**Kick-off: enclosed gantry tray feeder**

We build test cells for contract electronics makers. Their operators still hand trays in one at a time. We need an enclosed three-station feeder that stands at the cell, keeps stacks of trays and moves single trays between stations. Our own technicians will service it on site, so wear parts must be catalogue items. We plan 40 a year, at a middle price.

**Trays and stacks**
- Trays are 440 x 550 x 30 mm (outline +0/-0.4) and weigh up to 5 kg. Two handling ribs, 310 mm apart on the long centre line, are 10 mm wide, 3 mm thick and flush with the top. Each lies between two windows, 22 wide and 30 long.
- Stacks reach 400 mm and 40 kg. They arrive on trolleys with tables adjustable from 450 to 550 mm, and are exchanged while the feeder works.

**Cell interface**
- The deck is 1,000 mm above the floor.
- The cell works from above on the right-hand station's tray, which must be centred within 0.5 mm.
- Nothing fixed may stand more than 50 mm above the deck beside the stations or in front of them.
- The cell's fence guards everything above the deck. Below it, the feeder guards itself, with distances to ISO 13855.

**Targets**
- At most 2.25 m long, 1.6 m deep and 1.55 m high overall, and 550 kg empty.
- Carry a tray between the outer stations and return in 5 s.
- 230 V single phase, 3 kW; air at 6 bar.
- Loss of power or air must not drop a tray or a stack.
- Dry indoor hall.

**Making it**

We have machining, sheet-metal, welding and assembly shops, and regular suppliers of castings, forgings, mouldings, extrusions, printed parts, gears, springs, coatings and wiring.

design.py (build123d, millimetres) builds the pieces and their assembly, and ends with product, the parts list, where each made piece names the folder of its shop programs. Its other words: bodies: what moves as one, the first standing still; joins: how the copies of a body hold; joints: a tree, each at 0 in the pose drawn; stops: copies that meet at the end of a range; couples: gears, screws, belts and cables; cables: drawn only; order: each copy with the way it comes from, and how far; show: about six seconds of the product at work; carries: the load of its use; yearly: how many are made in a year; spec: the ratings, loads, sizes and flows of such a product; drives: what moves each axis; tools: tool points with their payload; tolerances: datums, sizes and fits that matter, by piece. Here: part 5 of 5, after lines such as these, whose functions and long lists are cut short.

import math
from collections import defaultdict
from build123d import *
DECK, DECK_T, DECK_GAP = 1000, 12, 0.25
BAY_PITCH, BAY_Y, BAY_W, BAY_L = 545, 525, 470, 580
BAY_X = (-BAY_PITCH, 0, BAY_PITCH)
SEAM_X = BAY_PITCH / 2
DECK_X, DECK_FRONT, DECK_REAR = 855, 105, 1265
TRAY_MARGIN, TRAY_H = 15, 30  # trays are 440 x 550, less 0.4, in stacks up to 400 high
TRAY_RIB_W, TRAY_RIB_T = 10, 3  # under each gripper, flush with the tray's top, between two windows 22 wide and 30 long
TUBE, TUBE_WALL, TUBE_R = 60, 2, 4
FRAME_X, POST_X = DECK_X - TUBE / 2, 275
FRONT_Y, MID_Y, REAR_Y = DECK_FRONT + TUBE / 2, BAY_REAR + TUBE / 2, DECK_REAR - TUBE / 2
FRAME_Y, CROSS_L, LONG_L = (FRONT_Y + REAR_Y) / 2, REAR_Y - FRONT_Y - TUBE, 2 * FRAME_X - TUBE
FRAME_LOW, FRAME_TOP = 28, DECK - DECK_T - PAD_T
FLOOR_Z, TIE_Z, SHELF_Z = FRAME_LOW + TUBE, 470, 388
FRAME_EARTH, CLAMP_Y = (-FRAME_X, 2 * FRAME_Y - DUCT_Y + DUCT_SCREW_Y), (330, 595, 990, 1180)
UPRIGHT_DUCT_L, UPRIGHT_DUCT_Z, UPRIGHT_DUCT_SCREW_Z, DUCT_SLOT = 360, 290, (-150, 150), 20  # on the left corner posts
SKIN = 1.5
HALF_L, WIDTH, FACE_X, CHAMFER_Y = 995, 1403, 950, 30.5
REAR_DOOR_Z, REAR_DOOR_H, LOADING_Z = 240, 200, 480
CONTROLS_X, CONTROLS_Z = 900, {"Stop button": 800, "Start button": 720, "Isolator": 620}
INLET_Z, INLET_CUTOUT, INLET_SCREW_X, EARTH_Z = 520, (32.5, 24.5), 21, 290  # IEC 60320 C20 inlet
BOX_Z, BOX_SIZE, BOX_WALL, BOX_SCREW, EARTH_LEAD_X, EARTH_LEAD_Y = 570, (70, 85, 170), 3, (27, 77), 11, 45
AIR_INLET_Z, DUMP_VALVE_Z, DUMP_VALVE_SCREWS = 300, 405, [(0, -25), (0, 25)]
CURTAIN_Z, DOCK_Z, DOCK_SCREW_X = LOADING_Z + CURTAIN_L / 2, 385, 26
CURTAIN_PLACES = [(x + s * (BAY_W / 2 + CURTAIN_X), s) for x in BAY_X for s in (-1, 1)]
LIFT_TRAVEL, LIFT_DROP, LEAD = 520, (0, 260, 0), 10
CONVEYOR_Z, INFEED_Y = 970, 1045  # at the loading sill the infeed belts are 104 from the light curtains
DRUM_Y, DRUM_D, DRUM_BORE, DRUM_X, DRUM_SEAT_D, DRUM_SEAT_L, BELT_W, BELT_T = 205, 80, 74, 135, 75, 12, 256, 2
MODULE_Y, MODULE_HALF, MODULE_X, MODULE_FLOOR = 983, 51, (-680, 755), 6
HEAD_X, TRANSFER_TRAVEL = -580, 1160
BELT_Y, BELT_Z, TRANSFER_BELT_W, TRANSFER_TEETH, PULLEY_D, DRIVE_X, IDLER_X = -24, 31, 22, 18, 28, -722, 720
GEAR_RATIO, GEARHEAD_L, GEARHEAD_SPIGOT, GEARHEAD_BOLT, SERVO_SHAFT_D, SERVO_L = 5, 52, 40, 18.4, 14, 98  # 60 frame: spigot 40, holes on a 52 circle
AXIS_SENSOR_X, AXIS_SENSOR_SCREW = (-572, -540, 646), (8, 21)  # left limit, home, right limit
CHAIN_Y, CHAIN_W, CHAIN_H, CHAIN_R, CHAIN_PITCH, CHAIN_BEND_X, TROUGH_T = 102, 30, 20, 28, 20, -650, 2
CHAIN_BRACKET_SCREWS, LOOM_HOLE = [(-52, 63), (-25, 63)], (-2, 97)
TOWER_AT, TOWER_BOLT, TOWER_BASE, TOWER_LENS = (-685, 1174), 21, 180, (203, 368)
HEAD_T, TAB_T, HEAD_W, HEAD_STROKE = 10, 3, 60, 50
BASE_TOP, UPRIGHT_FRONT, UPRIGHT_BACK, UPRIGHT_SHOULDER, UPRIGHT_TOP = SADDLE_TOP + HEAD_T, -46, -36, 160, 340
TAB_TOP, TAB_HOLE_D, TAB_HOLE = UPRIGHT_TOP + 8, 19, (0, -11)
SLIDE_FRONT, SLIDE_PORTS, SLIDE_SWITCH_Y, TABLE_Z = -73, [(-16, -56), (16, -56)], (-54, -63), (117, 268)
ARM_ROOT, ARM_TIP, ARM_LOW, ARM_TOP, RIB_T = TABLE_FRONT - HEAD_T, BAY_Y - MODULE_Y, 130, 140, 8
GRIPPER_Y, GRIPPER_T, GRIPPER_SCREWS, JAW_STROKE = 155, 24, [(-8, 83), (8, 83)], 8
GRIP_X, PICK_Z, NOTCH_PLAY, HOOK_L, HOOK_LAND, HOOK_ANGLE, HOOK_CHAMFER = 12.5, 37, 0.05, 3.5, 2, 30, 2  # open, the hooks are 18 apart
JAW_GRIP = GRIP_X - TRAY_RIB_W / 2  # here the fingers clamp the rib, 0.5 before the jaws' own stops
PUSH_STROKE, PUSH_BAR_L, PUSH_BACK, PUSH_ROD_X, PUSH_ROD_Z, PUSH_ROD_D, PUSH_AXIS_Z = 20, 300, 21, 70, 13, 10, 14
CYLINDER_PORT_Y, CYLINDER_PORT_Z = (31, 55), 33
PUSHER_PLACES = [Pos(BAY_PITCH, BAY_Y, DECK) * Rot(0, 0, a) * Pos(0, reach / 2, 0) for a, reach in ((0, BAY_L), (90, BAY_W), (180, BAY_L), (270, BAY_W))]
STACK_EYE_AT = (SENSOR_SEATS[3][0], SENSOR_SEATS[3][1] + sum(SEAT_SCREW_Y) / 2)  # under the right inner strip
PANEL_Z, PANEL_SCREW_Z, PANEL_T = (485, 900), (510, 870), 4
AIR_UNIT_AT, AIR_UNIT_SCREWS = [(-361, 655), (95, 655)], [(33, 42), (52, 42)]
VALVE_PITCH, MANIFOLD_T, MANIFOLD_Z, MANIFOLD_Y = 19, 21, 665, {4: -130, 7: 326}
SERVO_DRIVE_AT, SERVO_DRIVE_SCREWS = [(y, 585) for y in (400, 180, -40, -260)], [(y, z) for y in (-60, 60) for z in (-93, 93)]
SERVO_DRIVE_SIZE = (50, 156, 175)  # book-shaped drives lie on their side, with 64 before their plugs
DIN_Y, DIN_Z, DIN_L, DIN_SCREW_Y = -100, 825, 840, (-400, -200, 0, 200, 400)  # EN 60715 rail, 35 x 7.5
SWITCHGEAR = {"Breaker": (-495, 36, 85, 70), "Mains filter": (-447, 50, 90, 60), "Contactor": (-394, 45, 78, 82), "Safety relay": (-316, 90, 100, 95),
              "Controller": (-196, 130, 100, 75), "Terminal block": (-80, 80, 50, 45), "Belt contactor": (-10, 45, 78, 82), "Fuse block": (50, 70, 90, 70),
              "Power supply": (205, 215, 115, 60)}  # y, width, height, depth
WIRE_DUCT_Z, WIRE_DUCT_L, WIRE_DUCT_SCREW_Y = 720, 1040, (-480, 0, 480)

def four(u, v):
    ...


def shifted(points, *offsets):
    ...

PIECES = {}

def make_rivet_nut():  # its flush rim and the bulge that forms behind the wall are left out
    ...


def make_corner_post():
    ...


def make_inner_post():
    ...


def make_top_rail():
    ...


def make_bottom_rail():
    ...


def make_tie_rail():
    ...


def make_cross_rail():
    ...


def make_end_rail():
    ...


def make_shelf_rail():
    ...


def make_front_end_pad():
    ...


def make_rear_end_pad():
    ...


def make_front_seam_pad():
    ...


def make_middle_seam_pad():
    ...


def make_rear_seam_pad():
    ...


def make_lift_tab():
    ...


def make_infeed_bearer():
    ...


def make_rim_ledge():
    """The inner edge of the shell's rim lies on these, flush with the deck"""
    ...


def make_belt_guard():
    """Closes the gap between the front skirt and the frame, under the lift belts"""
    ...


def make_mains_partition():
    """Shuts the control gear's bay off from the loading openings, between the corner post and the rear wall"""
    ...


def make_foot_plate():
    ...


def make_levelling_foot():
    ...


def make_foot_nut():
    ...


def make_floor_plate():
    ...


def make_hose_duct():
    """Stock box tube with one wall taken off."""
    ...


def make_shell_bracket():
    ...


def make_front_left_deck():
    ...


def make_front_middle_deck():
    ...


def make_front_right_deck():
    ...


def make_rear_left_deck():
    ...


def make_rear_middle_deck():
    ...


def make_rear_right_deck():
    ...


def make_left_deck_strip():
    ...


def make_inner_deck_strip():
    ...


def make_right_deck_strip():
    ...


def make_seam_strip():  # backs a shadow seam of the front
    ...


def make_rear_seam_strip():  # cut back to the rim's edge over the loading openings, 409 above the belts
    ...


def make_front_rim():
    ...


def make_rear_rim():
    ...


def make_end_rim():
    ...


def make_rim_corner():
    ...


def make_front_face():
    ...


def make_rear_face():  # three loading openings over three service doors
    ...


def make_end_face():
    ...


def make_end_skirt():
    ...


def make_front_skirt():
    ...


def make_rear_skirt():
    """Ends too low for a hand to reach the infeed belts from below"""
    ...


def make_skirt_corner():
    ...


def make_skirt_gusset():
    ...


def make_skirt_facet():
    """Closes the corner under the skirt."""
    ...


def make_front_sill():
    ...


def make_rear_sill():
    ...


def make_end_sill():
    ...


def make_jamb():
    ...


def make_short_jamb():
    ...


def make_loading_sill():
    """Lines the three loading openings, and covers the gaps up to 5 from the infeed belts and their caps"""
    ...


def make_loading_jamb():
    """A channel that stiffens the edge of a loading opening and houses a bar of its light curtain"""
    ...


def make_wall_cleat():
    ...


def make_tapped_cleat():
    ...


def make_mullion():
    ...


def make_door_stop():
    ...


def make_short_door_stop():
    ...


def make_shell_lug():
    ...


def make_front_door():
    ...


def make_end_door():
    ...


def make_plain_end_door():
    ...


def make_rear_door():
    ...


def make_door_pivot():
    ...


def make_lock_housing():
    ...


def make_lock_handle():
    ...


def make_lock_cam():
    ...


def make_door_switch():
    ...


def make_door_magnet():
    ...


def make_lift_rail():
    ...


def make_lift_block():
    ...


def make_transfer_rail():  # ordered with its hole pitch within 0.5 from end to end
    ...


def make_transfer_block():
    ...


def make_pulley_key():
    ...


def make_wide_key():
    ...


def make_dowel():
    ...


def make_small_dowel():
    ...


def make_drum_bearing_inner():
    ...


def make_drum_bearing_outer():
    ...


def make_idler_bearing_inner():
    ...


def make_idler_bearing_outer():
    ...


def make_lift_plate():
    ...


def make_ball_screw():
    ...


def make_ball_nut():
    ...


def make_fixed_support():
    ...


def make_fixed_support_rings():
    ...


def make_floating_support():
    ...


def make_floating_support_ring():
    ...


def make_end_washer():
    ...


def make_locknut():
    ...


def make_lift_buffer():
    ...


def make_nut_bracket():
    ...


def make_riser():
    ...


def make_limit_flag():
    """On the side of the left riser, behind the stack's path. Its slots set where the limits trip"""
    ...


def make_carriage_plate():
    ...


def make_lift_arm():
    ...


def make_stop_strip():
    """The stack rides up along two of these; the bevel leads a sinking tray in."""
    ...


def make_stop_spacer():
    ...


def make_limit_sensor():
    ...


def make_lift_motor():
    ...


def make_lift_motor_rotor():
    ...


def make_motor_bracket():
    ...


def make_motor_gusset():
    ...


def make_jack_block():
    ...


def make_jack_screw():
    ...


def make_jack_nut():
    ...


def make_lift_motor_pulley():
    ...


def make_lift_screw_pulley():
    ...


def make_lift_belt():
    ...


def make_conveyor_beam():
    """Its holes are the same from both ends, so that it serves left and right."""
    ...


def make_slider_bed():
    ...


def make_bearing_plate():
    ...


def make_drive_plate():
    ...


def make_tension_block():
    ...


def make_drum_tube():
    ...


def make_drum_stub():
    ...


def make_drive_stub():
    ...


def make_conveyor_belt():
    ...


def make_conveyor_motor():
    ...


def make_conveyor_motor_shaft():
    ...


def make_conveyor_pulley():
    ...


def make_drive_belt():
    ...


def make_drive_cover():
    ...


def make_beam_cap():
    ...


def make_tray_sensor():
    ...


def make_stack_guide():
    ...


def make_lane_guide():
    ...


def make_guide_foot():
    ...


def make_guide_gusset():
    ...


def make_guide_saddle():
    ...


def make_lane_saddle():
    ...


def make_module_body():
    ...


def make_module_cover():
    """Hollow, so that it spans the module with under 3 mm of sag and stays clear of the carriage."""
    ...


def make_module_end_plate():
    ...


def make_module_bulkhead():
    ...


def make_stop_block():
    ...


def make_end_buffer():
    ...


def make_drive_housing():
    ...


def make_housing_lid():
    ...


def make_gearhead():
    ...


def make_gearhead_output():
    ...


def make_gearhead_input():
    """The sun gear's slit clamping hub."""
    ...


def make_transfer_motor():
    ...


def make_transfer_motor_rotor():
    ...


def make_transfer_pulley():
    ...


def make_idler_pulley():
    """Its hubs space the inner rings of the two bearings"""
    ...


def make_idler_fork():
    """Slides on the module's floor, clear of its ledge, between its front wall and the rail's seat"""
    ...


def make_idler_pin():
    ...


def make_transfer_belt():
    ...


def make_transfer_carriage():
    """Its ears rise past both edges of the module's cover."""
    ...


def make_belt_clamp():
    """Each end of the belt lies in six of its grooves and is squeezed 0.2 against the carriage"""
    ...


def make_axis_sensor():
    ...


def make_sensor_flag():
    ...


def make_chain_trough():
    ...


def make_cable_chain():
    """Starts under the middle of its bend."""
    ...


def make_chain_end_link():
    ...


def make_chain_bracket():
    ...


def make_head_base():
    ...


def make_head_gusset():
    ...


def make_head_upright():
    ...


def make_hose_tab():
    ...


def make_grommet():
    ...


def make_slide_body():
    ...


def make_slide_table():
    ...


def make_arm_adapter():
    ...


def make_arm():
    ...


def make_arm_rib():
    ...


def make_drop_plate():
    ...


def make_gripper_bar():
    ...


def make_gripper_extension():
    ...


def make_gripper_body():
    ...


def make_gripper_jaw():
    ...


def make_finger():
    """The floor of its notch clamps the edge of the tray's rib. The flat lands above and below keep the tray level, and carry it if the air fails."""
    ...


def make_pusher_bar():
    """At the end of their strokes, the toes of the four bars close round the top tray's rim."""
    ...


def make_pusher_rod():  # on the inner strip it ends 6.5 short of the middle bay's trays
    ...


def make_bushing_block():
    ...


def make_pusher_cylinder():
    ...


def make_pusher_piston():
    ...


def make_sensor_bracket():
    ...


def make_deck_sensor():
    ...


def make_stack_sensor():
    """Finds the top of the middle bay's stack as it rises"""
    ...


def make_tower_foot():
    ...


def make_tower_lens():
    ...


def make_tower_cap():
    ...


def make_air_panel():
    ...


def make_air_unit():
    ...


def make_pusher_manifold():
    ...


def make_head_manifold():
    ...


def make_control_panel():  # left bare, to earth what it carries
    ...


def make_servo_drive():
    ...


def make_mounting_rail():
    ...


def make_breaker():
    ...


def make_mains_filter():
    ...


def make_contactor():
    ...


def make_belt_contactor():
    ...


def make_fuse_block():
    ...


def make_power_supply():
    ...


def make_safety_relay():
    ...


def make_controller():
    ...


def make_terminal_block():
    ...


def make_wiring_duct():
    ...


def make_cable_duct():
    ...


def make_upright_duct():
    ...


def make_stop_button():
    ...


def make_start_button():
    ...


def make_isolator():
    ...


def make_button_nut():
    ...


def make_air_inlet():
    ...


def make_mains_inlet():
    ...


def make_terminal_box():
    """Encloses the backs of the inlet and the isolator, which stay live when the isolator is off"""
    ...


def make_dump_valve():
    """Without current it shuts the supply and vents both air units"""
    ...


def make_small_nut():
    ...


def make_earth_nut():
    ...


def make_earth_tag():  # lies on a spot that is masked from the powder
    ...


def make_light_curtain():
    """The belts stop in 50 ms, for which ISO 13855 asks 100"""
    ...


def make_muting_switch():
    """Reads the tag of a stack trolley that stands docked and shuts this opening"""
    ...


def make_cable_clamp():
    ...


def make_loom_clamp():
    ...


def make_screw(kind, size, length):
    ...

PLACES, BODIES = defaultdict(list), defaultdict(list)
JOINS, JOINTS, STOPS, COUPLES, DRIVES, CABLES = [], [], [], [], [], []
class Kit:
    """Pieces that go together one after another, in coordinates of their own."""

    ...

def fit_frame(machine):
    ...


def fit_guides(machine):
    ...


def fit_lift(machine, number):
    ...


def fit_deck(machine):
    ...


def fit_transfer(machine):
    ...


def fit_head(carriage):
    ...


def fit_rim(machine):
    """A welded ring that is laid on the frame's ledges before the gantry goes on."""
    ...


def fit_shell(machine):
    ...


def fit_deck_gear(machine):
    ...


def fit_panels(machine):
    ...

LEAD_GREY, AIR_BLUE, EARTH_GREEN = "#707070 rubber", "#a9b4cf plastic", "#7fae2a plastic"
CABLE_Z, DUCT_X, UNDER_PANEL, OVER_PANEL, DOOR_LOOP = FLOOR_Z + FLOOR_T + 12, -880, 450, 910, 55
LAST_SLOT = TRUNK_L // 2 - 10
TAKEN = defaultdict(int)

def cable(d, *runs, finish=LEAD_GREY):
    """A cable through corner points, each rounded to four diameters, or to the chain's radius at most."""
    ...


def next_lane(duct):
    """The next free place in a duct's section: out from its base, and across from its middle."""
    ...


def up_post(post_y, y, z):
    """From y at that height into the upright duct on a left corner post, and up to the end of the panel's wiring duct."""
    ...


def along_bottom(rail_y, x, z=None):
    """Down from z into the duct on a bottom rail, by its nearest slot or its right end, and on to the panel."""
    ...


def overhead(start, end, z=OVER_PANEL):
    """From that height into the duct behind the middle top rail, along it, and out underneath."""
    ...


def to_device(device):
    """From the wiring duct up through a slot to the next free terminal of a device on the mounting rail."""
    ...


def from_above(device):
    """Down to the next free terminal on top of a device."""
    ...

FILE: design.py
def to_drive(number):
    """From the wiring duct down to the next free plug of a servo drive."""
    (y, z), plug = SERVO_DRIVE_AT[number], TAKEN["drive", number]
    TAKEN["drive", number] += 1
    x, lane, level = -DECK_X - PANEL_T - 13 - 8 * (plug % 4), FRAME_Y - y + (6 - plug // 4) * DUCT_SLOT, z - 70 + 20 * plug
    return [(x, lane, WIRE_DUCT_Z + 11 + next_lane("panel")[1] / 3), (x, lane, level), (x, FRAME_Y - y + SERVO_DRIVE_SIZE[1] / 2, level)]


def lay_cables(machine, carriage):
    def behind_panel(x, y):
        """From a hole in the deck's left rear corner down beside the stacks' lane, out under the control panel, and up to its wiring duct."""
        return [(x, y, OVER_PANEL), (-FRAME_X, y, OVER_PANEL), (-FRAME_X, y, UNDER_PANEL), *up_post(REAR_Y, y, UNDER_PANEL)]

    def under_deck(x, z=OVER_PANEL):
        """Through the overhead duct and the control panel's notch to the controller."""
        way = overhead(x, -LAST_SLOT, z)
        _, y, level = way[1]
        row = DUCT_X - 20 + level - FRAME_TOP + TUBE / 2
        return [(x, y, z)] * (x > DECK_X) + way + [(row, y, OVER_PANEL), (row, y, DIN_Z + SWITCHGEAR["Controller"][2] / 2)]

    def link(d, source, *loads):
        for load in loads:
            cable(d, to_device(source)[::-1], to_device(load))

    # Mains and 24 V on the panel
    plug_y, switch_z, breaker = WIDTH - 45, CONTROLS_Z["Isolator"], to_device("Breaker")[-1]
    cable(8, [(-CONTROLS_X, WIDTH - 22, INLET_Z), (-CONTROLS_X, plug_y - 32, INLET_Z), (-CONTROLS_X, plug_y - 32, switch_z - 5), (-CONTROLS_X, plug_y, switch_z - 5)])
    cable(8, [(-CONTROLS_X, plug_y, switch_z + 5), (-CONTROLS_X, breaker[1], switch_z + 5), (*breaker[:2], WIRE_DUCT_Z - 40), breaker])
    link(6, "Breaker", "Mains filter")
    link(6, "Mains filter", "Contactor", "Power supply")
    link(6, "Power supply", "Fuse block")
    link(6, "Belt contactor", "Fuse block", "Terminal block")
    link(4, "Fuse block", "Safety relay", "Controller")
    link(4, "Safety relay", "Contactor", "Belt contactor", "Controller")
    link(4, "Controller", "Terminal block")
    for source, d in (("Contactor", 6), ("Fuse block", 4), ("Safety relay", 4), ("Controller", 5)):  # motor power, 24 V for logic and brake, safe torque off, and the servo bus
        for number in range(len(SERVO_DRIVE_AT)):
            cable(d, to_device(source)[::-1], to_drive(number))

    # Stop circuit on the rear wall: buttons, dump valve, light curtains and muting switches
    for name in ("Stop button", "Start button"):
        z = CONTROLS_Z[name]
        cable(4, [(-CONTROLS_X, plug_y, z), (-CONTROLS_X, plug_y - 40, z), (DUCT_X, REAR_Y, WIRE_DUCT_Z + 14)], to_device("Safety relay"))
    cable(4, [(CONTROLS_X, plug_y, CONTROLS_Z["Stop button"])], along_bottom(REAR_Y, CONTROLS_X + 20, CONTROLS_Z["Stop button"]), to_device("Safety relay"))
    cable(4, [(CONTROLS_X, WIDTH - SKIN - 38, DUMP_VALVE_Z + 60)], along_bottom(REAR_Y, CONTROLS_X + 12, DUMP_VALVE_Z + 60), to_device("Safety relay"))
    for x, _ in CURTAIN_PLACES:
        cable(4, [(x, WIDTH - 2 * SKIN - 30, LOADING_Z + 20)], along_bottom(REAR_Y, x, LOADING_Z + 20), to_device("Safety relay"))
    for x in BAY_X:
        cable(4, [(x, WIDTH - 8, DOCK_Z)], along_bottom(REAR_Y, x + DUCT_SLOT, DOCK_Z), to_device("Safety relay"))

    # Earth: inlet to the shell's stud, on to the earth terminals, and from there to the frame's stud
    x, y, drop = -CONTROLS_X - EARTH_LEAD_X, WIDTH - SKIN - 0.8, WIDTH - EARTH_LEAD_Y
    cable(4, [(x, WIDTH - 22, INLET_Z), (x, drop, INLET_Z), (x, drop, EARTH_Z + 2), (x, y, EARTH_Z + 2)], finish=EARTH_GREEN)
    cable(4, [(x, y, EARTH_Z - 2)], up_post(REAR_Y, DECK_REAR + 30, EARTH_Z - 2), to_device("Terminal block"), finish=EARTH_GREEN)
    x, y = FRAME_EARTH[0] - EARTH_LEAD_X, FRAME_EARTH[1]
    cable(4, [(x, y, FLOOR_Z + 0.8), (x, y, 130)], up_post(FRONT_Y, y, 130), to_device("Terminal block"), finish=EARTH_GREEN)

    # Transfer motor, tower and the sensors on the deck
    x, y = DRIVE_X - 18, MODULE_Y + GEARHEAD_L + SERVO_L + 8
    for d, rise, hole in ((6, -8, (-760, 1180)), (5, 8, (-770, 1196))):
        z = DECK + BELT_Z + rise
        cable(d, [(x, y, z), (*hole, z)], behind_panel(*hole), to_drive(3))
    edge, z = (-BAY_PITCH - BAY_W / 2, TOWER_AT[1]), FRAME_TOP - 15
    cable(5, [(*TOWER_AT, DECK + TOWER_BASE), (*TOWER_AT, z), (*edge, z)], behind_panel(*edge), to_device("Controller"))
    cable(3, [(-838, 430.5, DECK + 34), (-812, 461, DECK + 34), (-812, 461, FRAME_TOP + 4), (DUCT_X, 461, FRAME_TOP + 4), (DUCT_X, 461, OVER_PANEL)], from_above("Controller"))
    cable(3, [(838, 348.5, DECK + 34), (812, 387, DECK + 34), (812, 387, FRAME_TOP + 4), (870, 387, FRAME_TOP + 4), (870, 387, OVER_PANEL)], under_deck(870))
    (x, y), z = STACK_EYE_AT, DECK - DECK_T - 6
    cable(3, [(x, y + 16, z), (x, y + 45, z), (x, y + 45, OVER_PANEL)], under_deck(x))
    for x in AXIS_SENSOR_X:
        y, z = MODULE_Y - MODULE_HALF - 8, DECK + 10
        way = under_deck(740, z - 7)
        cable(2.5, [(x + 4.5, y, z), (x + 24, *way[0][1:])], way)

    # Air: the inlet feeds the dump valve, this both service units, and each of these a manifold; two tubes and a switch lead go to each pusher
    face, outside, valve_y = DECK_X + PANEL_T, DECK_X + 82, WIDTH - SKIN - 45
    cable(8, [(CONTROLS_X, plug_y, AIR_INLET_Z), (CONTROLS_X, plug_y - 45, AIR_INLET_Z), (CONTROLS_X, plug_y - 45, DUMP_VALVE_Z - 20), (CONTROLS_X, valve_y, DUMP_VALVE_Z - 20)], finish=AIR_BLUE)
    for (y, z), (valves, first) in zip(AIR_UNIT_AT, MANIFOLD_Y.items()):
        a, b = (face + 32, FRAME_Y + y + 132), (face + 11, FRAME_Y + first - 48)
        elbow, level = (face + 32, FRAME_Y + y - 90), DUMP_VALVE_Z + 15 - math.copysign(8, -y)
        cable(8, [(elbow[0], valve_y, level), (*elbow, level), (*elbow, z - 30)], finish=AIR_BLUE)
        cable(6, [(*a, z - 30), (*a, z - 60), (*b, z - 60), (*b, MANIFOLD_Z - 30)], finish=AIR_BLUE)
        cable(5, [(face + 57, FRAME_Y + first, level) for level in (MANIFOLD_Z + 68, OVER_PANEL)], under_deck(face + 57))
    for valve, place in enumerate(PUSHER_PLACES):
        for s, port in zip((-1, 0, 1), (CYLINDER_PORT_Y[0], sum(CYLINDER_PORT_Y) / 2, CYLINDER_PORT_Y[1])):
            e, port_y = 4.5 * s, FRAME_Y + MANIFOLD_Y[4] + valve * VALVE_PITCH
            across = overhead(SEAM_X, LAST_SLOT) if valve == 1 else [(0, 0)]
            below = ([(748 + e, 920, OVER_PANEL + e), (outside, 920, OVER_PANEL + e)],
                     [(SEAM_X - e, 397, OVER_PANEL), *across, (outside, across[0][1], OVER_PANEL)],
                     [(724 + e, 194, 966 + e), (776 + e, 194, 966 + e), (776 + e, 194, OVER_PANEL + e), (outside, 194, OVER_PANEL + e)],
                     [(812, 402 + e, FRAME_TOP + 4), (outside, 402 + e, FRAME_TOP + 4), (outside, 402 + e, OVER_PANEL)])[valve]
            window = (place.inverse() * Pos(*below[0])).position
            above = [(math.copysign(3.5, window.X), port, CYLINDER_PORT_Z - 2 * (not s)), (window.X / 2, port, CYLINDER_PORT_Z), (window.X, window.Y, CYLINDER_PORT_Z)]
            d, finish, port_x, port_z = (4, AIR_BLUE, face + 52, MANIFOLD_Z + 9 * s) if s else (3, LEAD_GREY, face + 68, MANIFOLD_Z + 59)
            cable(d, machine.within(place).on(*above), below, [(outside, port_y, OVER_PANEL), (outside, port_y, port_z), (port_x, port_y, port_z)], finish=finish)

    # The head's loom of four 4 mm tubes and the lead of its four switches runs through the chain; there it is drawn as one cable
    y, z, turn = MODULE_Y + CHAIN_Y, DECK + TROUGH_T + CHAIN_H / 2, CHAIN_BEND_X - CHAIN_R
    split = (FRAME_X - 5, y, OVER_PANEL)
    cable(10, [split, (778, y, OVER_PANEL), (778, y, z), (turn, y, z), (turn, y, z + 2 * CHAIN_R)],
          carriage.on((LOOM_HOLE[0] + 6, CHAIN_Y - 3, z - DECK + 2 * CHAIN_R), (LOOM_HOLE[0] + 6, LOOM_HOLE[1], 130), (0, -11, 130), (*TAB_HOLE, TAB_TOP + 4)))
    for port_y, port_z in shifted(four(VALVE_PITCH / 2, 9), (FRAME_Y + MANIFOLD_Y[7] + VALVE_PITCH / 2, MANIFOLD_Z)):
        cable(4, [(face + 52, port_y, port_z), (outside + 8, port_y, port_z), (outside + 8, y, OVER_PANEL), split], finish=AIR_BLUE)
    cable(4, [split, (890, y, OVER_PANEL)], under_deck(890))
    for y, z in zip(SLIDE_SWITCH_Y, (180, 180 + HEAD_STROKE)):  # head down, head up
        cable(2.5, carriage.on((*TAB_HOLE, z), (42, TAB_HOLE[1], z), (42, y, z), (28, y, z)))
    for x, y in SLIDE_PORTS:
        cable(4, carriage.on((x / 8, TAB_HOLE[1], TAB_TOP + 4), (x / 8, TAB_HOLE[1], 370), (x, y, 370), (x, y, UPRIGHT_TOP + 8)), finish=AIR_BLUE)
    arm = carriage.within(body="head")
    for s in (-1, 1):
        x = -HEAD_W / 2 - 6 + 2 * s
        for d, e, finish in ((4, -4, AIR_BLUE), (2.5, 0, LEAD_GREY), (4, 4, AIR_BLUE)):  # open, switch, close
            y, z = ARM_TIP + s * GRIPPER_Y - e, ARM_LOW + 4 + e
            cable(d, carriage.on((*TAB_HOLE, 220 + e), (x - 14, TAB_HOLE[1], 220 + e)),
                  arm.on((x - 14, -150 - e, 220 + e), (x, -150 - e, z), (x, y, z), (x, y, 100), (-15, y, 100)), finish=finish)


MACHINE = Kit("machine")
fit_frame(MACHINE)
fit_guides(MACHINE)
for station in range(len(BAY_X)):
    fit_lift(MACHINE, station)
fit_deck(MACHINE)
fit_panels(MACHINE)
fit_rim(MACHINE)
CARRIAGE = fit_transfer(MACHINE)
fit_head(CARRIAGE)
fit_shell(MACHINE)
fit_deck_gear(MACHINE)
lay_cables(MACHINE, CARRIAGE)

if __name__ == "__main__":
    assembly = Compound(children=[
        *[place * piece for piece in [make_rivet_nut()] for place in PLACES["Rivet nut"]],  # Rivet nut
        *[place * piece for piece in [make_corner_post()] for place in PLACES["Corner post"]],  # Corner post
        *[place * piece for piece in [make_inner_post()] for place in PLACES["Inner post"]],  # Inner post
        *[place * piece for piece in [make_top_rail()] for place in PLACES["Top rail"]],  # Top rail
        *[place * piece for piece in [make_bottom_rail()] for place in PLACES["Bottom rail"]],  # Bottom rail
        *[place * piece for piece in [make_tie_rail()] for place in PLACES["Tie rail"]],  # Tie rail
        *[place * piece for piece in [make_cross_rail()] for place in PLACES["Cross rail"]],  # Cross rail
        *[place * piece for piece in [make_end_rail()] for place in PLACES["End rail"]],  # End rail
        *[place * piece for piece in [make_shelf_rail()] for place in PLACES["Shelf rail"]],  # Shelf rail
        *[place * piece for piece in [make_front_end_pad()] for place in PLACES["Front end pad"]],  # Front end pad
        *[place * piece for piece in [make_rear_end_pad()] for place in PLACES["Rear end pad"]],  # Rear end pad
        *[place * piece for piece in [make_front_seam_pad()] for place in PLACES["Front seam pad"]],  # Front seam pad
        *[place * piece for piece in [make_middle_seam_pad()] for place in PLACES["Middle seam pad"]],  # Middle seam pad
        *[place * piece for piece in [make_rear_seam_pad()] for place in PLACES["Rear seam pad"]],  # Rear seam pad
        *[place * piece for piece in [make_lift_tab()] for place in PLACES["Lift tab"]],  # Lift tab
        *[place * piece for piece in [make_infeed_bearer()] for place in PLACES["Infeed bearer"]],  # Infeed bearer
        *[place * piece for piece in [make_rim_ledge()] for place in PLACES["Rim ledge"]],  # Rim ledge
        *[place * piece for piece in [make_belt_guard()] for place in PLACES["Belt guard"]],  # Belt guard
        *[place * piece for piece in [make_mains_partition()] for place in PLACES["Mains partition"]],  # Mains partition
        *[place * piece for piece in [make_foot_plate()] for place in PLACES["Foot plate"]],  # Foot plate
        *[place * piece for piece in [make_levelling_foot()] for place in PLACES["Levelling foot"]],  # Levelling foot
        *[place * piece for piece in [make_foot_nut()] for place in PLACES["Foot nut"]],  # Foot nut
        *[place * piece for piece in [make_floor_plate()] for place in PLACES["Floor plate"]],  # Floor plate
        *[place * piece for piece in [make_hose_duct()] for place in PLACES["Hose duct"]],  # Hose duct
        *[place * piece for piece in [make_shell_bracket()] for place in PLACES["Shell bracket"]],  # Shell bracket
        *[place * piece for piece in [make_front_left_deck()] for place in PLACES["Front left deck"]],  # Front left deck
        *[place * piece for piece in [make_front_middle_deck()] for place in PLACES["Front middle deck"]],  # Front middle deck
        *[place * piece for piece in [make_front_right_deck()] for place in PLACES["Front right deck"]],  # Front right deck
        *[place * piece for piece in [make_rear_left_deck()] for place in PLACES["Rear left deck"]],  # Rear left deck
        *[place * piece for piece in [make_rear_middle_deck()] for place in PLACES["Rear middle deck"]],  # Rear middle deck
        *[place * piece for piece in [make_rear_right_deck()] for place in PLACES["Rear right deck"]],  # Rear right deck
        *[place * piece for piece in [make_left_deck_strip()] for place in PLACES["Left deck strip"]],  # Left deck strip
        *[place * piece for piece in [make_inner_deck_strip()] for place in PLACES["Inner deck strip"]],  # Inner deck strip
        *[place * piece for piece in [make_right_deck_strip()] for place in PLACES["Right deck strip"]],  # Right deck strip
        *[place * piece for piece in [make_seam_strip()] for place in PLACES["Seam strip"]],  # Seam strip
        *[place * piece for piece in [make_rear_seam_strip()] for place in PLACES["Rear seam strip"]],  # Rear seam strip
        *[place * piece for piece in [make_front_rim()] for place in PLACES["Front rim"]],  # Front rim
        *[place * piece for piece in [make_rear_rim()] for place in PLACES["Rear rim"]],  # Rear rim
        *[place * piece for piece in [make_end_rim()] for place in PLACES["End rim"]],  # End rim
        *[place * piece for piece in [make_rim_corner()] for place in PLACES["Rim corner"]],  # Rim corner
        *[place * piece for piece in [make_front_face()] for place in PLACES["Front face"]],  # Front face
        *[place * piece for piece in [make_rear_face()] for place in PLACES["Rear face"]],  # Rear face
        *[place * piece for piece in [make_end_face()] for place in PLACES["End face"]],  # End face
        *[place * piece for piece in [make_end_skirt()] for place in PLACES["End skirt"]],  # End skirt
        *[place * piece for piece in [make_front_skirt()] for place in PLACES["Front skirt"]],  # Front skirt
        *[place * piece for piece in [make_rear_skirt()] for place in PLACES["Rear skirt"]],  # Rear skirt
        *[place * piece for piece in [make_skirt_corner()] for place in PLACES["Skirt corner"]],  # Skirt corner
        *[place * piece for piece in [make_skirt_gusset()] for place in PLACES["Skirt gusset"]],  # Skirt gusset
        *[place * piece for piece in [make_skirt_facet()] for place in PLACES["Skirt facet"]],  # Skirt facet
        *[place * piece for piece in [make_front_sill()] for place in PLACES["Front sill"]],  # Front sill
        *[place * piece for piece in [make_rear_sill()] for place in PLACES["Rear sill"]],  # Rear sill
        *[place * piece for piece in [make_end_sill()] for place in PLACES["End sill"]],  # End sill
        *[place * piece for piece in [make_jamb()] for place in PLACES["Jamb"]],  # Jamb
        *[place * piece for piece in [make_short_jamb()] for place in PLACES["Short jamb"]],  # Short jamb
        *[place * piece for piece in [make_loading_sill()] for place in PLACES["Loading sill"]],  # Loading sill
        *[place * piece for piece in [make_loading_jamb()] for place in PLACES["Loading jamb"]],  # Loading jamb
        *[place * piece for piece in [make_wall_cleat()] for place in PLACES["Wall cleat"]],  # Wall cleat
        *[place * piece for piece in [make_tapped_cleat()] for place in PLACES["Tapped cleat"]],  # Tapped cleat
        *[place * piece for piece in [make_mullion()] for place in PLACES["Mullion"]],  # Mullion
        *[place * piece for piece in [make_door_stop()] for place in PLACES["Door stop"]],  # Door stop

        *[place * piece for piece in [make_short_door_stop()] for place in PLACES["Short door stop"]],  # Short door stop
        *[place * piece for piece in [make_shell_lug()] for place in PLACES["Shell lug"]],  # Shell lug
        *[place * piece for piece in [make_front_door()] for place in PLACES["Front door"]],  # Front door
        *[place * piece for piece in [make_end_door()] for place in PLACES["End door"]],  # End door
        *[place * piece for piece in [make_plain_end_door()] for place in PLACES["Plain end door"]],  # Plain end door
        *[place * piece for piece in [make_rear_door()] for place in PLACES["Rear door"]],  # Rear door
        *[place * piece for piece in [make_door_pivot()] for place in PLACES["Door pivot"]],  # Door pivot
        *[place * piece for piece in [make_lock_housing()] for place in PLACES["Lock housing"]],  # Lock housing
        *[place * piece for piece in [make_lock_handle()] for place in PLACES["Lock handle"]],  # Lock handle
        *[place * piece for piece in [make_lock_cam()] for place in PLACES["Lock cam"]],  # Lock cam
        *[place * piece for piece in [make_door_switch()] for place in PLACES["Door switch"]],  # Door switch
        *[place * piece for piece in [make_door_magnet()] for place in PLACES["Door magnet"]],  # Door magnet
        *[place * piece for piece in [make_lift_rail()] for place in PLACES["Lift rail"]],  # Lift rail
        *[place * piece for piece in [make_lift_block()] for place in PLACES["Lift block"]],  # Lift block
        *[place * piece for piece in [make_transfer_rail()] for place in PLACES["Transfer rail"]],  # Transfer rail
        *[place * piece for piece in [make_transfer_block()] for place in PLACES["Transfer block"]],  # Transfer block
        *[place * piece for piece in [make_pulley_key()] for place in PLACES["Pulley key"]],  # Pulley key
        *[place * piece for piece in [make_wide_key()] for place in PLACES["Wide key"]],  # Wide key
        *[place * piece for piece in [make_dowel()] for place in PLACES["Dowel"]],  # Dowel
        *[place * piece for piece in [make_small_dowel()] for place in PLACES["Small dowel"]],  # Small dowel
        *[place * piece for piece in [make_drum_bearing_inner()] for place in PLACES["Drum bearing inner"]],  # Drum bearing inner
        *[place * piece for piece in [make_drum_bearing_outer()] for place in PLACES["Drum bearing outer"]],  # Drum bearing outer
        *[place * piece for piece in [make_idler_bearing_inner()] for place in PLACES["Idler bearing inner"]],  # Idler bearing inner
        *[place * piece for piece in [make_idler_bearing_outer()] for place in PLACES["Idler bearing outer"]],  # Idler bearing outer
        *[place * piece for piece in [make_lift_plate()] for place in PLACES["Lift plate"]],  # Lift plate
        *[place * piece for piece in [make_ball_screw()] for place in PLACES["Ball screw"]],  # Ball screw
        *[place * piece for piece in [make_ball_nut()] for place in PLACES["Ball nut"]],  # Ball nut
        *[place * piece for piece in [make_fixed_support()] for place in PLACES["Fixed support"]],  # Fixed support
        *[place * piece for piece in [make_fixed_support_rings()] for place in PLACES["Fixed support rings"]],  # Fixed support rings
        *[place * piece for piece in [make_floating_support()] for place in PLACES["Floating support"]],  # Floating support
        *[place * piece for piece in [make_floating_support_ring()] for place in PLACES["Floating support ring"]],  # Floating support ring
        *[place * piece for piece in [make_end_washer()] for place in PLACES["End washer"]],  # End washer
        *[place * piece for piece in [make_locknut()] for place in PLACES["Locknut"]],  # Locknut
        *[place * piece for piece in [make_lift_buffer()] for place in PLACES["Lift buffer"]],  # Lift buffer
        *[place * piece for piece in [make_nut_bracket()] for place in PLACES["Nut bracket"]],  # Nut bracket
        *[place * piece for piece in [make_riser()] for place in PLACES["Riser"]],  # Riser
        *[place * piece for piece in [make_limit_flag()] for place in PLACES["Limit flag"]],  # Limit flag
        *[place * piece for piece in [make_carriage_plate()] for place in PLACES["Carriage plate"]],  # Carriage plate
        *[place * piece for piece in [make_lift_arm()] for place in PLACES["Lift arm"]],  # Lift arm
        *[place * piece for piece in [make_stop_strip()] for place in PLACES["Stop strip"]],  # Stop strip
        *[place * piece for piece in [make_stop_spacer()] for place in PLACES["Stop spacer"]],  # Stop spacer
        *[place * piece for piece in [make_limit_sensor()] for place in PLACES["Limit sensor"]],  # Limit sensor
        *[place * piece for piece in [make_lift_motor()] for place in PLACES["Lift motor"]],  # Lift motor
        *[place * piece for piece in [make_lift_motor_rotor()] for place in PLACES["Lift motor rotor"]],  # Lift motor rotor
        *[place * piece for piece in [make_motor_bracket()] for place in PLACES["Motor bracket"]],  # Motor bracket
        *[place * piece for piece in [make_motor_gusset()] for place in PLACES["Motor gusset"]],  # Motor gusset
        *[place * piece for piece in [make_jack_block()] for place in PLACES["Jack block"]],  # Jack block
        *[place * piece for piece in [make_jack_screw()] for place in PLACES["Jack screw"]],  # Jack screw
        *[place * piece for piece in [make_jack_nut()] for place in PLACES["Jack nut"]],  # Jack nut
        *[place * piece for piece in [make_lift_motor_pulley()] for place in PLACES["Lift motor pulley"]],  # Lift motor pulley
        *[place * piece for piece in [make_lift_screw_pulley()] for place in PLACES["Lift screw pulley"]],  # Lift screw pulley
        *[place * piece for piece in [make_lift_belt()] for place in PLACES["Lift belt"]],  # Lift belt
        *[place * piece for piece in [make_conveyor_beam()] for place in PLACES["Conveyor beam"]],  # Conveyor beam
        *[place * piece for piece in [make_slider_bed()] for place in PLACES["Slider bed"]],  # Slider bed
        *[place * piece for piece in [make_bearing_plate()] for place in PLACES["Bearing plate"]],  # Bearing plate
        *[place * piece for piece in [make_drive_plate()] for place in PLACES["Drive plate"]],  # Drive plate
        *[place * piece for piece in [make_tension_block()] for place in PLACES["Tension block"]],  # Tension block
        *[place * piece for piece in [make_drum_tube()] for place in PLACES["Drum tube"]],  # Drum tube
        *[place * piece for piece in [make_drum_stub()] for place in PLACES["Drum stub"]],  # Drum stub
        *[place * piece for piece in [make_drive_stub()] for place in PLACES["Drive stub"]],  # Drive stub
        *[place * piece for piece in [make_conveyor_belt()] for place in PLACES["Conveyor belt"]],  # Conveyor belt
        *[place * piece for piece in [make_conveyor_motor()] for place in PLACES["Conveyor motor"]],  # Conveyor motor
        *[place * piece for piece in [make_conveyor_motor_shaft()] for place in PLACES["Conveyor motor shaft"]],  # Conveyor motor shaft
        *[place * piece for piece in [make_conveyor_pulley()] for place in PLACES["Conveyor pulley"]],  # Conveyor pulley
        *[place * piece for piece in [make_drive_belt()] for place in PLACES["Drive belt"]],  # Drive belt
        *[place * piece for piece in [make_drive_cover()] for place in PLACES["Drive cover"]],  # Drive cover
        *[place * piece for piece in [make_beam_cap()] for place in PLACES["Beam cap"]],  # Beam cap
        *[place * piece for piece in [make_tray_sensor()] for place in PLACES["Tray sensor"]],  # Tray sensor
        *[place * piece for piece in [make_stack_guide()] for place in PLACES["Stack guide"]],  # Stack guide
        *[place * piece for piece in [make_lane_guide()] for place in PLACES["Lane guide"]],  # Lane guide
        *[place * piece for piece in [make_guide_foot()] for place in PLACES["Guide foot"]],  # Guide foot
        *[place * piece for piece in [make_guide_gusset()] for place in PLACES["Guide gusset"]],  # Guide gusset
        *[place * piece for piece in [make_guide_saddle()] for place in PLACES["Guide saddle"]],  # Guide saddle
        *[place * piece for piece in [make_lane_saddle()] for place in PLACES["Lane saddle"]],  # Lane saddle
        *[place * piece for piece in [make_module_body()] for place in PLACES["Module body"]],  # Module body
        *[place * piece for piece in [make_module_cover()] for place in PLACES["Module cover"]],  # Module cover
        *[place * piece for piece in [make_module_end_plate()] for place in PLACES["Module end plate"]],  # Module end plate
        *[place * piece for piece in [make_module_bulkhead()] for place in PLACES["Module bulkhead"]],  # Module bulkhead
        *[place * piece for piece in [make_stop_block()] for place in PLACES["Stop block"]],  # Stop block
        *[place * piece for piece in [make_end_buffer()] for place in PLACES["End buffer"]],  # End buffer
        *[place * piece for piece in [make_drive_housing()] for place in PLACES["Drive housing"]],  # Drive housing
        *[place * piece for piece in [make_housing_lid()] for place in PLACES["Housing lid"]],  # Housing lid
        *[place * piece for piece in [make_gearhead()] for place in PLACES["Gearhead"]],  # Gearhead
        *[place * piece for piece in [make_gearhead_output()] for place in PLACES["Gearhead output"]],  # Gearhead output
        *[place * piece for piece in [make_gearhead_input()] for place in PLACES["Gearhead input"]],  # Gearhead input
        *[place * piece for piece in [make_transfer_motor()] for place in PLACES["Transfer motor"]],  # Transfer motor
        *[place * piece for piece in [make_transfer_motor_rotor()] for place in PLACES["Transfer motor rotor"]],  # Transfer motor rotor
        *[place * piece for piece in [make_transfer_pulley()] for place in PLACES["Transfer pulley"]],  # Transfer pulley
        *[place * piece for piece in [make_idler_pulley()] for place in PLACES["Idler pulley"]],  # Idler pulley
        *[place * piece for piece in [make_idler_fork()] for place in PLACES["Idler fork"]],  # Idler fork
        *[place * piece for piece in [make_idler_pin()] for place in PLACES["Idler pin"]],  # Idler pin
        *[place * piece for piece in [make_transfer_belt()] for place in PLACES["Transfer belt"]],  # Transfer belt
        *[place * piece for piece in [make_transfer_carriage()] for place in PLACES["Transfer carriage"]],  # Transfer carriage
        *[place * piece for piece in [make_belt_clamp()] for place in PLACES["Belt clamp"]],  # Belt clamp
        *[place * piece for piece in [make_axis_sensor()] for place in PLACES["Axis sensor"]],  # Axis sensor
        *[place * piece for piece in [make_sensor_flag()] for place in PLACES["Sensor flag"]],  # Sensor flag
        *[place * piece for piece in [make_chain_trough()] for place in PLACES["Chain trough"]],  # Chain trough
        *[place * piece for piece in [make_cable_chain()] for place in PLACES["Cable chain"]],  # Cable chain
        *[place * piece for piece in [make_chain_end_link()] for place in PLACES["Chain end link"]],  # Chain end link
        *[place * piece for piece in [make_chain_bracket()] for place in PLACES["Chain bracket"]],  # Chain bracket
        *[place * piece for piece in [make_head_base()] for place in PLACES["Head base"]],  # Head base
        *[place * piece for piece in [make_head_gusset()] for place in PLACES["Head gusset"]],  # Head gusset
        *[place * piece for piece in [make_head_upright()] for place in PLACES["Head upright"]],  # Head upright
        *[place * piece for piece in [make_hose_tab()] for place in PLACES["Hose tab"]],  # Hose tab
        *[place * piece for piece in [make_grommet()] for place in PLACES["Grommet"]],  # Grommet
        *[place * piece for piece in [make_slide_body()] for place in PLACES["Slide body"]],  # Slide body
        *[place * piece for piece in [make_slide_table()] for place in PLACES["Slide table"]],  # Slide table
        *[place * piece for piece in [make_arm_adapter()] for place in PLACES["Arm adapter"]],  # Arm adapter
        *[place * piece for piece in [make_arm()] for place in PLACES["Arm"]],  # Arm
        *[place * piece for piece in [make_arm_rib()] for place in PLACES["Arm rib"]],  # Arm rib
        *[place * piece for piece in [make_drop_plate()] for place in PLACES["Drop plate"]],  # Drop plate
        *[place * piece for piece in [make_gripper_bar()] for place in PLACES["Gripper bar"]],  # Gripper bar
        *[place * piece for piece in [make_gripper_extension()] for place in PLACES["Gripper extension"]],  # Gripper extension
        *[place * piece for piece in [make_gripper_body()] for place in PLACES["Gripper body"]],  # Gripper body
        *[place * piece for piece in [make_gripper_jaw()] for place in PLACES["Gripper jaw"]],  # Gripper jaw
        *[place * piece for piece in [make_finger()] for place in PLACES["Finger"]],  # Finger
        *[place * piece for piece in [make_pusher_bar()] for place in PLACES["Pusher bar"]],  # Pusher bar
        *[place * piece for piece in [make_pusher_rod()] for place in PLACES["Pusher rod"]],  # Pusher rod
        *[place * piece for piece in [make_bushing_block()] for place in PLACES["Bushing block"]],  # Bushing block
        *[place * piece for piece in [make_pusher_cylinder()] for place in PLACES["Pusher cylinder"]],  # Pusher cylinder
        *[place * piece for piece in [make_pusher_piston()] for place in PLACES["Pusher piston"]],  # Pusher piston
        *[place * piece for piece in [make_sensor_bracket()] for place in PLACES["Sensor bracket"]],  # Sensor bracket
        *[place * piece for piece in [make_deck_sensor()] for place in PLACES["Deck sensor"]],  # Deck sensor
        *[place * piece for piece in [make_stack_sensor()] for place in PLACES["Stack sensor"]],  # Stack sensor
        *[place * piece for piece in [make_tower_foot()] for place in PLACES["Tower foot"]],  # Tower foot
        *[place * piece for piece in [make_tower_lens()] for place in PLACES["Tower lens"]],  # Tower lens
        *[place * piece for piece in [make_tower_cap()] for place in PLACES["Tower cap"]],  # Tower cap
        *[place * piece for piece in [make_air_panel()] for place in PLACES["Air panel"]],  # Air panel
        *[place * piece for piece in [make_air_unit()] for place in PLACES["Air unit"]],  # Air unit
        *[place * piece for piece in [make_pusher_manifold()] for place in PLACES["Pusher manifold"]],  # Pusher manifold
        *[place * piece for piece in [make_head_manifold()] for place in PLACES["Head manifold"]],  # Head manifold
        *[place * piece for piece in [make_control_panel()] for place in PLACES["Control panel"]],  # Control panel
        *[place * piece for piece in [make_servo_drive()] for place in PLACES["Servo drive"]],  # Servo drive
        *[place * piece for piece in [make_mounting_rail()] for place in PLACES["Mounting rail"]],  # Mounting rail
        *[place * piece for piece in [make_breaker()] for place in PLACES["Breaker"]],  # Breaker
        *[place * piece for piece in [make_mains_filter()] for place in PLACES["Mains filter"]],  # Mains filter
        *[place * piece for piece in [make_contactor()] for place in PLACES["Contactor"]],  # Contactor
        *[place * piece for piece in [make_belt_contactor()] for place in PLACES["Belt contactor"]],  # Belt contactor
        *[place * piece for piece in [make_fuse_block()] for place in PLACES["Fuse block"]],  # Fuse block
        *[place * piece for piece in [make_power_supply()] for place in PLACES["Power supply"]],  # Power supply
        *[place * piece for piece in [make_safety_relay()] for place in PLACES["Safety relay"]],  # Safety relay
        *[place * piece for piece in [make_controller()] for place in PLACES["Controller"]],  # Controller
        *[place * piece for piece in [make_terminal_block()] for place in PLACES["Terminal block"]],  # Terminal block
        *[place * piece for piece in [make_wiring_duct()] for place in PLACES["Wiring duct"]],  # Wiring duct
        *[place * piece for piece in [make_cable_duct()] for place in PLACES["Cable duct"]],  # Cable duct
        *[place * piece for piece in [make_upright_duct()] for place in PLACES["Upright duct"]],  # Upright duct
        *[place * piece for piece in [make_stop_button()] for place in PLACES["Stop button"]],  # Stop button
        *[place * piece for piece in [make_start_button()] for place in PLACES["Start button"]],  # Start button
        *[place * piece for piece in [make_isolator()] for place in PLACES["Isolator"]],  # Isolator
        *[place * piece for piece in [make_button_nut()] for place in PLACES["Button nut"]],  # Button nut
        *[place * piece for piece in [make_air_inlet()] for place in PLACES["Air inlet"]],  # Air inlet
        *[place * piece for piece in [make_mains_inlet()] for place in PLACES["Mains inlet"]],  # Mains inlet
        *[place * piece for piece in [make_terminal_box()] for place in PLACES["Terminal box"]],  # Terminal box
        *[place * piece for piece in [make_dump_valve()] for place in PLACES["Dump valve"]],  # Dump valve
        *[place * piece for piece in [make_small_nut()] for place in PLACES["Small nut"]],  # Small nut
        *[place * piece for piece in [make_earth_nut()] for place in PLACES["Earth nut"]],  # Earth nut
        *[place * piece for piece in [make_earth_tag()] for place in PLACES["Earth tag"]],  # Earth tag
        *[place * piece for piece in [make_light_curtain()] for place in PLACES["Light curtain"]],  # Light curtain
        *[place * piece for piece in [make_muting_switch()] for place in PLACES["Muting switch"]],  # Muting switch
        *[place * piece for piece in [make_cable_clamp()] for place in PLACES["Cable clamp"]],  # Cable clamp
        *[place * piece for piece in [make_loom_clamp()] for place in PLACES["Loom clamp"]],  # Loom clamp
        *[place * piece for piece in [make_screw("Button", 3, 6)] for place in PLACES["Button screw M3x6"]],  # Button screw M3x6
        *[place * piece for piece in [make_screw("Button", 3, 8)] for place in PLACES["Button screw M3x8"]],  # Button screw M3x8
        *[place * piece for piece in [make_screw("Button", 3, 12)] for place in PLACES["Button screw M3x12"]],  # Button screw M3x12
        *[place * piece for piece in [make_screw("Button", 4, 6)] for place in PLACES["Button screw M4x6"]],  # Button screw M4x6
        *[place * piece for piece in [make_screw("Button", 4, 8)] for place in PLACES["Button screw M4x8"]],  # Button screw M4x8
        *[place * piece for piece in [make_screw("Button", 4, 10)] for place in PLACES["Button screw M4x10"]],  # Button screw M4x10
        *[place * piece for piece in [make_screw("Button", 4, 12)] for place in PLACES["Button screw M4x12"]],  # Button screw M4x12
        *[place * piece for piece in [make_screw("Button", 4, 16)] for place in PLACES["Button screw M4x16"]],  # Button screw M4x16
        *[place * piece for piece in [make_screw("Button", 5, 8)] for place in PLACES["Button screw M5x8"]],  # Button screw M5x8
        *[place * piece for piece in [make_screw("Button", 5, 10)] for place in PLACES["Button screw M5x10"]],  # Button screw M5x10
        *[place * piece for piece in [make_screw("Button", 5, 12)] for place in PLACES["Button screw M5x12"]],  # Button screw M5x12
        *[place * piece for piece in [make_screw("Button", 5, 16)] for place in PLACES["Button screw M5x16"]],  # Button screw M5x16
        *[place * piece for piece in [make_screw("Cap", 3, 10)] for place in PLACES["Cap screw M3x10"]],  # Cap screw M3x10
        *[place * piece for piece in [make_screw("Cap", 3, 12)] for place in PLACES["Cap screw M3x12"]],  # Cap screw M3x12
        *[place * piece for piece in [make_screw("Cap", 3, 20)] for place in PLACES["Cap screw M3x20"]],  # Cap screw M3x20
        *[place * piece for piece in [make_screw("Cap", 3, 30)] for place in PLACES["Cap screw M3x30"]],  # Cap screw M3x30
        *[place * piece for piece in [make_screw("Cap", 4, 12)] for place in PLACES["Cap screw M4x12"]],  # Cap screw M4x12
        *[place * piece for piece in [make_screw("Cap", 4, 14)] for place in PLACES["Cap screw M4x14"]],  # Cap screw M4x14
        *[place * piece for piece in [make_screw("Cap", 4, 16)] for place in PLACES["Cap screw M4x16"]],  # Cap screw M4x16
        *[place * piece for piece in [make_screw("Cap", 4, 20)] for place in PLACES["Cap screw M4x20"]],  # Cap screw M4x20
        *[place * piece for piece in [make_screw("Cap", 4, 25)] for place in PLACES["Cap screw M4x25"]],  # Cap screw M4x25
        *[place * piece for piece in [make_screw("Cap", 4, 30)] for place in PLACES["Cap screw M4x30"]],  # Cap screw M4x30
        *[place * piece for piece in [make_screw("Cap", 5, 10)] for place in PLACES["Cap screw M5x10"]],  # Cap screw M5x10
        *[place * piece for piece in [make_screw("Cap", 5, 12)] for place in PLACES["Cap screw M5x12"]],  # Cap screw M5x12
        *[place * piece for piece in [make_screw("Cap", 5, 16)] for place in PLACES["Cap screw M5x16"]],  # Cap screw M5x16
        *[place * piece for piece in [make_screw("Cap", 5, 20)] for place in PLACES["Cap screw M5x20"]],  # Cap screw M5x20
        *[place * piece for piece in [make_screw("Cap", 5, 25)] for place in PLACES["Cap screw M5x25"]],  # Cap screw M5x25
        *[place * piece for piece in [make_screw("Cap", 5, 35)] for place in PLACES["Cap screw M5x35"]],  # Cap screw M5x35
        *[place * piece for piece in [make_screw("Cap", 5, 50)] for place in PLACES["Cap screw M5x50"]],  # Cap screw M5x50
        *[place * piece for piece in [make_screw("Cap", 6, 14)] for place in PLACES["Cap screw M6x14"]],  # Cap screw M6x14
        *[place * piece for piece in [make_screw("Cap", 6, 16)] for place in PLACES["Cap screw M6x16"]],  # Cap screw M6x16
        *[place * piece for piece in [make_screw("Cap", 6, 20)] for place in PLACES["Cap screw M6x20"]],  # Cap screw M6x20
        *[place * piece for piece in [make_screw("Cap", 6, 25)] for place in PLACES["Cap screw M6x25"]],  # Cap screw M6x25
        *[place * piece for piece in [make_screw("Cap", 8, 12)] for place in PLACES["Cap screw M8x12"]],  # Cap screw M8x12
        *[place * piece for piece in [make_screw("Cap", 8, 20)] for place in PLACES["Cap screw M8x20"]],  # Cap screw M8x20
        *[place * piece for piece in [make_screw("Cap", 8, 25)] for place in PLACES["Cap screw M8x25"]],  # Cap screw M8x25
        *[place * piece for piece in [make_screw("Cap", 10, 35)] for place in PLACES["Cap screw M10x35"]],  # Cap screw M10x35
        *[place * piece for piece in [make_screw("Countersunk", 5, 70)] for place in PLACES["Countersunk screw M5x70"]],  # Countersunk screw M5x70
        *[place * piece for piece in [make_screw("Set", 4, 5)] for place in PLACES["Set screw M4x5"]],  # Set screw M4x5
        *[place * piece for piece in [make_screw("Set", 6, 8)] for place in PLACES["Set screw M6x8"]],  # Set screw M6x8
        *[place * piece for piece in [make_screw("Set", 6, 30)] for place in PLACES["Set screw M6x30"]],  # Set screw M6x30
    ])

JAWS = [f"{place} jaw {k}" for place in ("front", "rear") for k in (1, 2)]
PUSHERS = [f"{side} pusher" for side in ("front", "rear", "left", "right")]
LAST_TRAY = DECK + PICK_Z + TRAY_RIB_T - TRAY_H - CONVEYOR_Z - DRUM_D / 2 - BELT_T  # a lift's height with one tray at the pick level
product = {
    "name": "Enclosed gantry tray feeder",
    "yearly": 40,
    "pieces": PIECES,
    "bodies": dict(BODIES),
    "joins": JOINS,
    "joints": JOINTS,
    "stops": STOPS,
    "couples": COUPLES,
    "drives": DRIVES,
    "tolerances": {"together": [["Carriage plate", "Riser"]]},  # each plate is reamed with its two risers clamped on, and they stay a set
    "tools": [{"on": "Gripper bar-1", "at": [HEAD_X, BAY_Y, DECK + PICK_Z], "payload_kg": 5}]
    + [{"on": f"Slider bed-{2 * k + 1}", "at": [x, BAY_Y, CONVEYOR_Z + DRUM_D / 2 - drop], "payload_kg": 40} for k, (x, drop) in enumerate(zip(BAY_X, LIFT_DROP))],
    "carries": [{"on": [f"Slider bed-{k}"], "newtons": 400} for k in (1, 3, 5)] + [{"on": ["Gripper bar-1"], "newtons": 50}],
    # 230 V, 16 A: inlet and isolator in their box, breaker, filter, contactor, four servo drives (15 A peak each). Frame and shell have an earth stud each, and the walls and rim meet on bare cleats; the panel is earthed by its rail, and each servo motor by its cable.
    # Drives 1 to 3: a 4 x 1.5 + 2 x 0.75 cable to each lift motor and its brake, and an encoder cable. Drive 4: the same two to the transfer motor. Each also has 24 V, safe torque off and the servo bus.
    # 24 V, 15 A from the power supply, by 2.5 mm2 to the fuse block: 2 A to each drive's logic and brake (1 A), 2 A to the safety relay with its sensors, 2 A to the controller with its sensors, valves and tower, and 10 A by the belt contactor to the terminal block.
    # Six conveyor motors (3.3 A each, two at a time) have their own drivers: one multicore each, fused at 4 A in the terminal block, which carries their tray sensors too.
    # Controller inputs: six lift limits, three axis sensors, three stack-top sensors, the head's four switches by their own lead, and the pushers' eight by their manifold. Outputs: both manifolds, the tower, and the servo bus.
    # Each lift latches its encoder as the top tray cuts its sensor's beam, and goes on to the pick level: 6 mm in the outer bays, 58 in the middle one. Its loading level is taught at the infeed belt.
    # Two stop buttons, three light curtains and ten door switches open the safety relay. It drops the belt contactor and the dump valve at once; 0.2 s later, when the servos have braked, safe torque off and the contactor, and the brakes close. The start button resets it.
    # A docked stack trolley mutes the curtain of its own lane only, so that stacks run in and out while the machine works.
    # The deck is open: the gantry and the bays must stand inside the host cell's guard, whose switches join that circuit.
    # Air, 6 bar at the rear coupling, through the dump valve: the four-valve manifold works the pushers; the seven-valve one the head and grippers, through the loom in the chain, with spares for the host.
    "cables": CABLES,
    "order": MACHINE.steps,
    "show": [
        {"move": {"head": HEAD_STROKE, "lift 1": LAST_TRAY - 2 * TRAY_H, "lift 2": -260, "lift 3": LAST_TRAY, "transfer": -BAY_PITCH - HEAD_X}, "seconds": 1.1},
        {"move": {"head": 0, "belt 2": 150, "infeed 2": -150}, "seconds": 0.5},
        {"move": dict.fromkeys(JAWS, JAW_GRIP), "seconds": 0.2},
        {"move": {"head": HEAD_STROKE, "belt 2": 290, "infeed 2": -290}, "seconds": 0.4},
        {"move": {"transfer": BAY_PITCH - HEAD_X, "lift 2": 100}, "seconds": 1.6},
        {"move": {"head": 0, "lift 2": 190}, "seconds": 0.4},
        {"move": dict.fromkeys(JAWS, 0), "seconds": 0.2},
        {"move": {"head": HEAD_STROKE, "lift 1": LAST_TRAY - TRAY_H, "lift 3": LAST_TRAY - TRAY_H / 2}, "seconds": 0.4},
        {"move": {"transfer": -BAY_PITCH - HEAD_X} | dict.fromkeys(PUSHERS, PUSH_STROKE), "seconds": 1.6}],
    "spec": {"size": [2 * HALF_L, None, DECK + 382], "grams": 483000, "volts": 230, "watts": 3000},
}
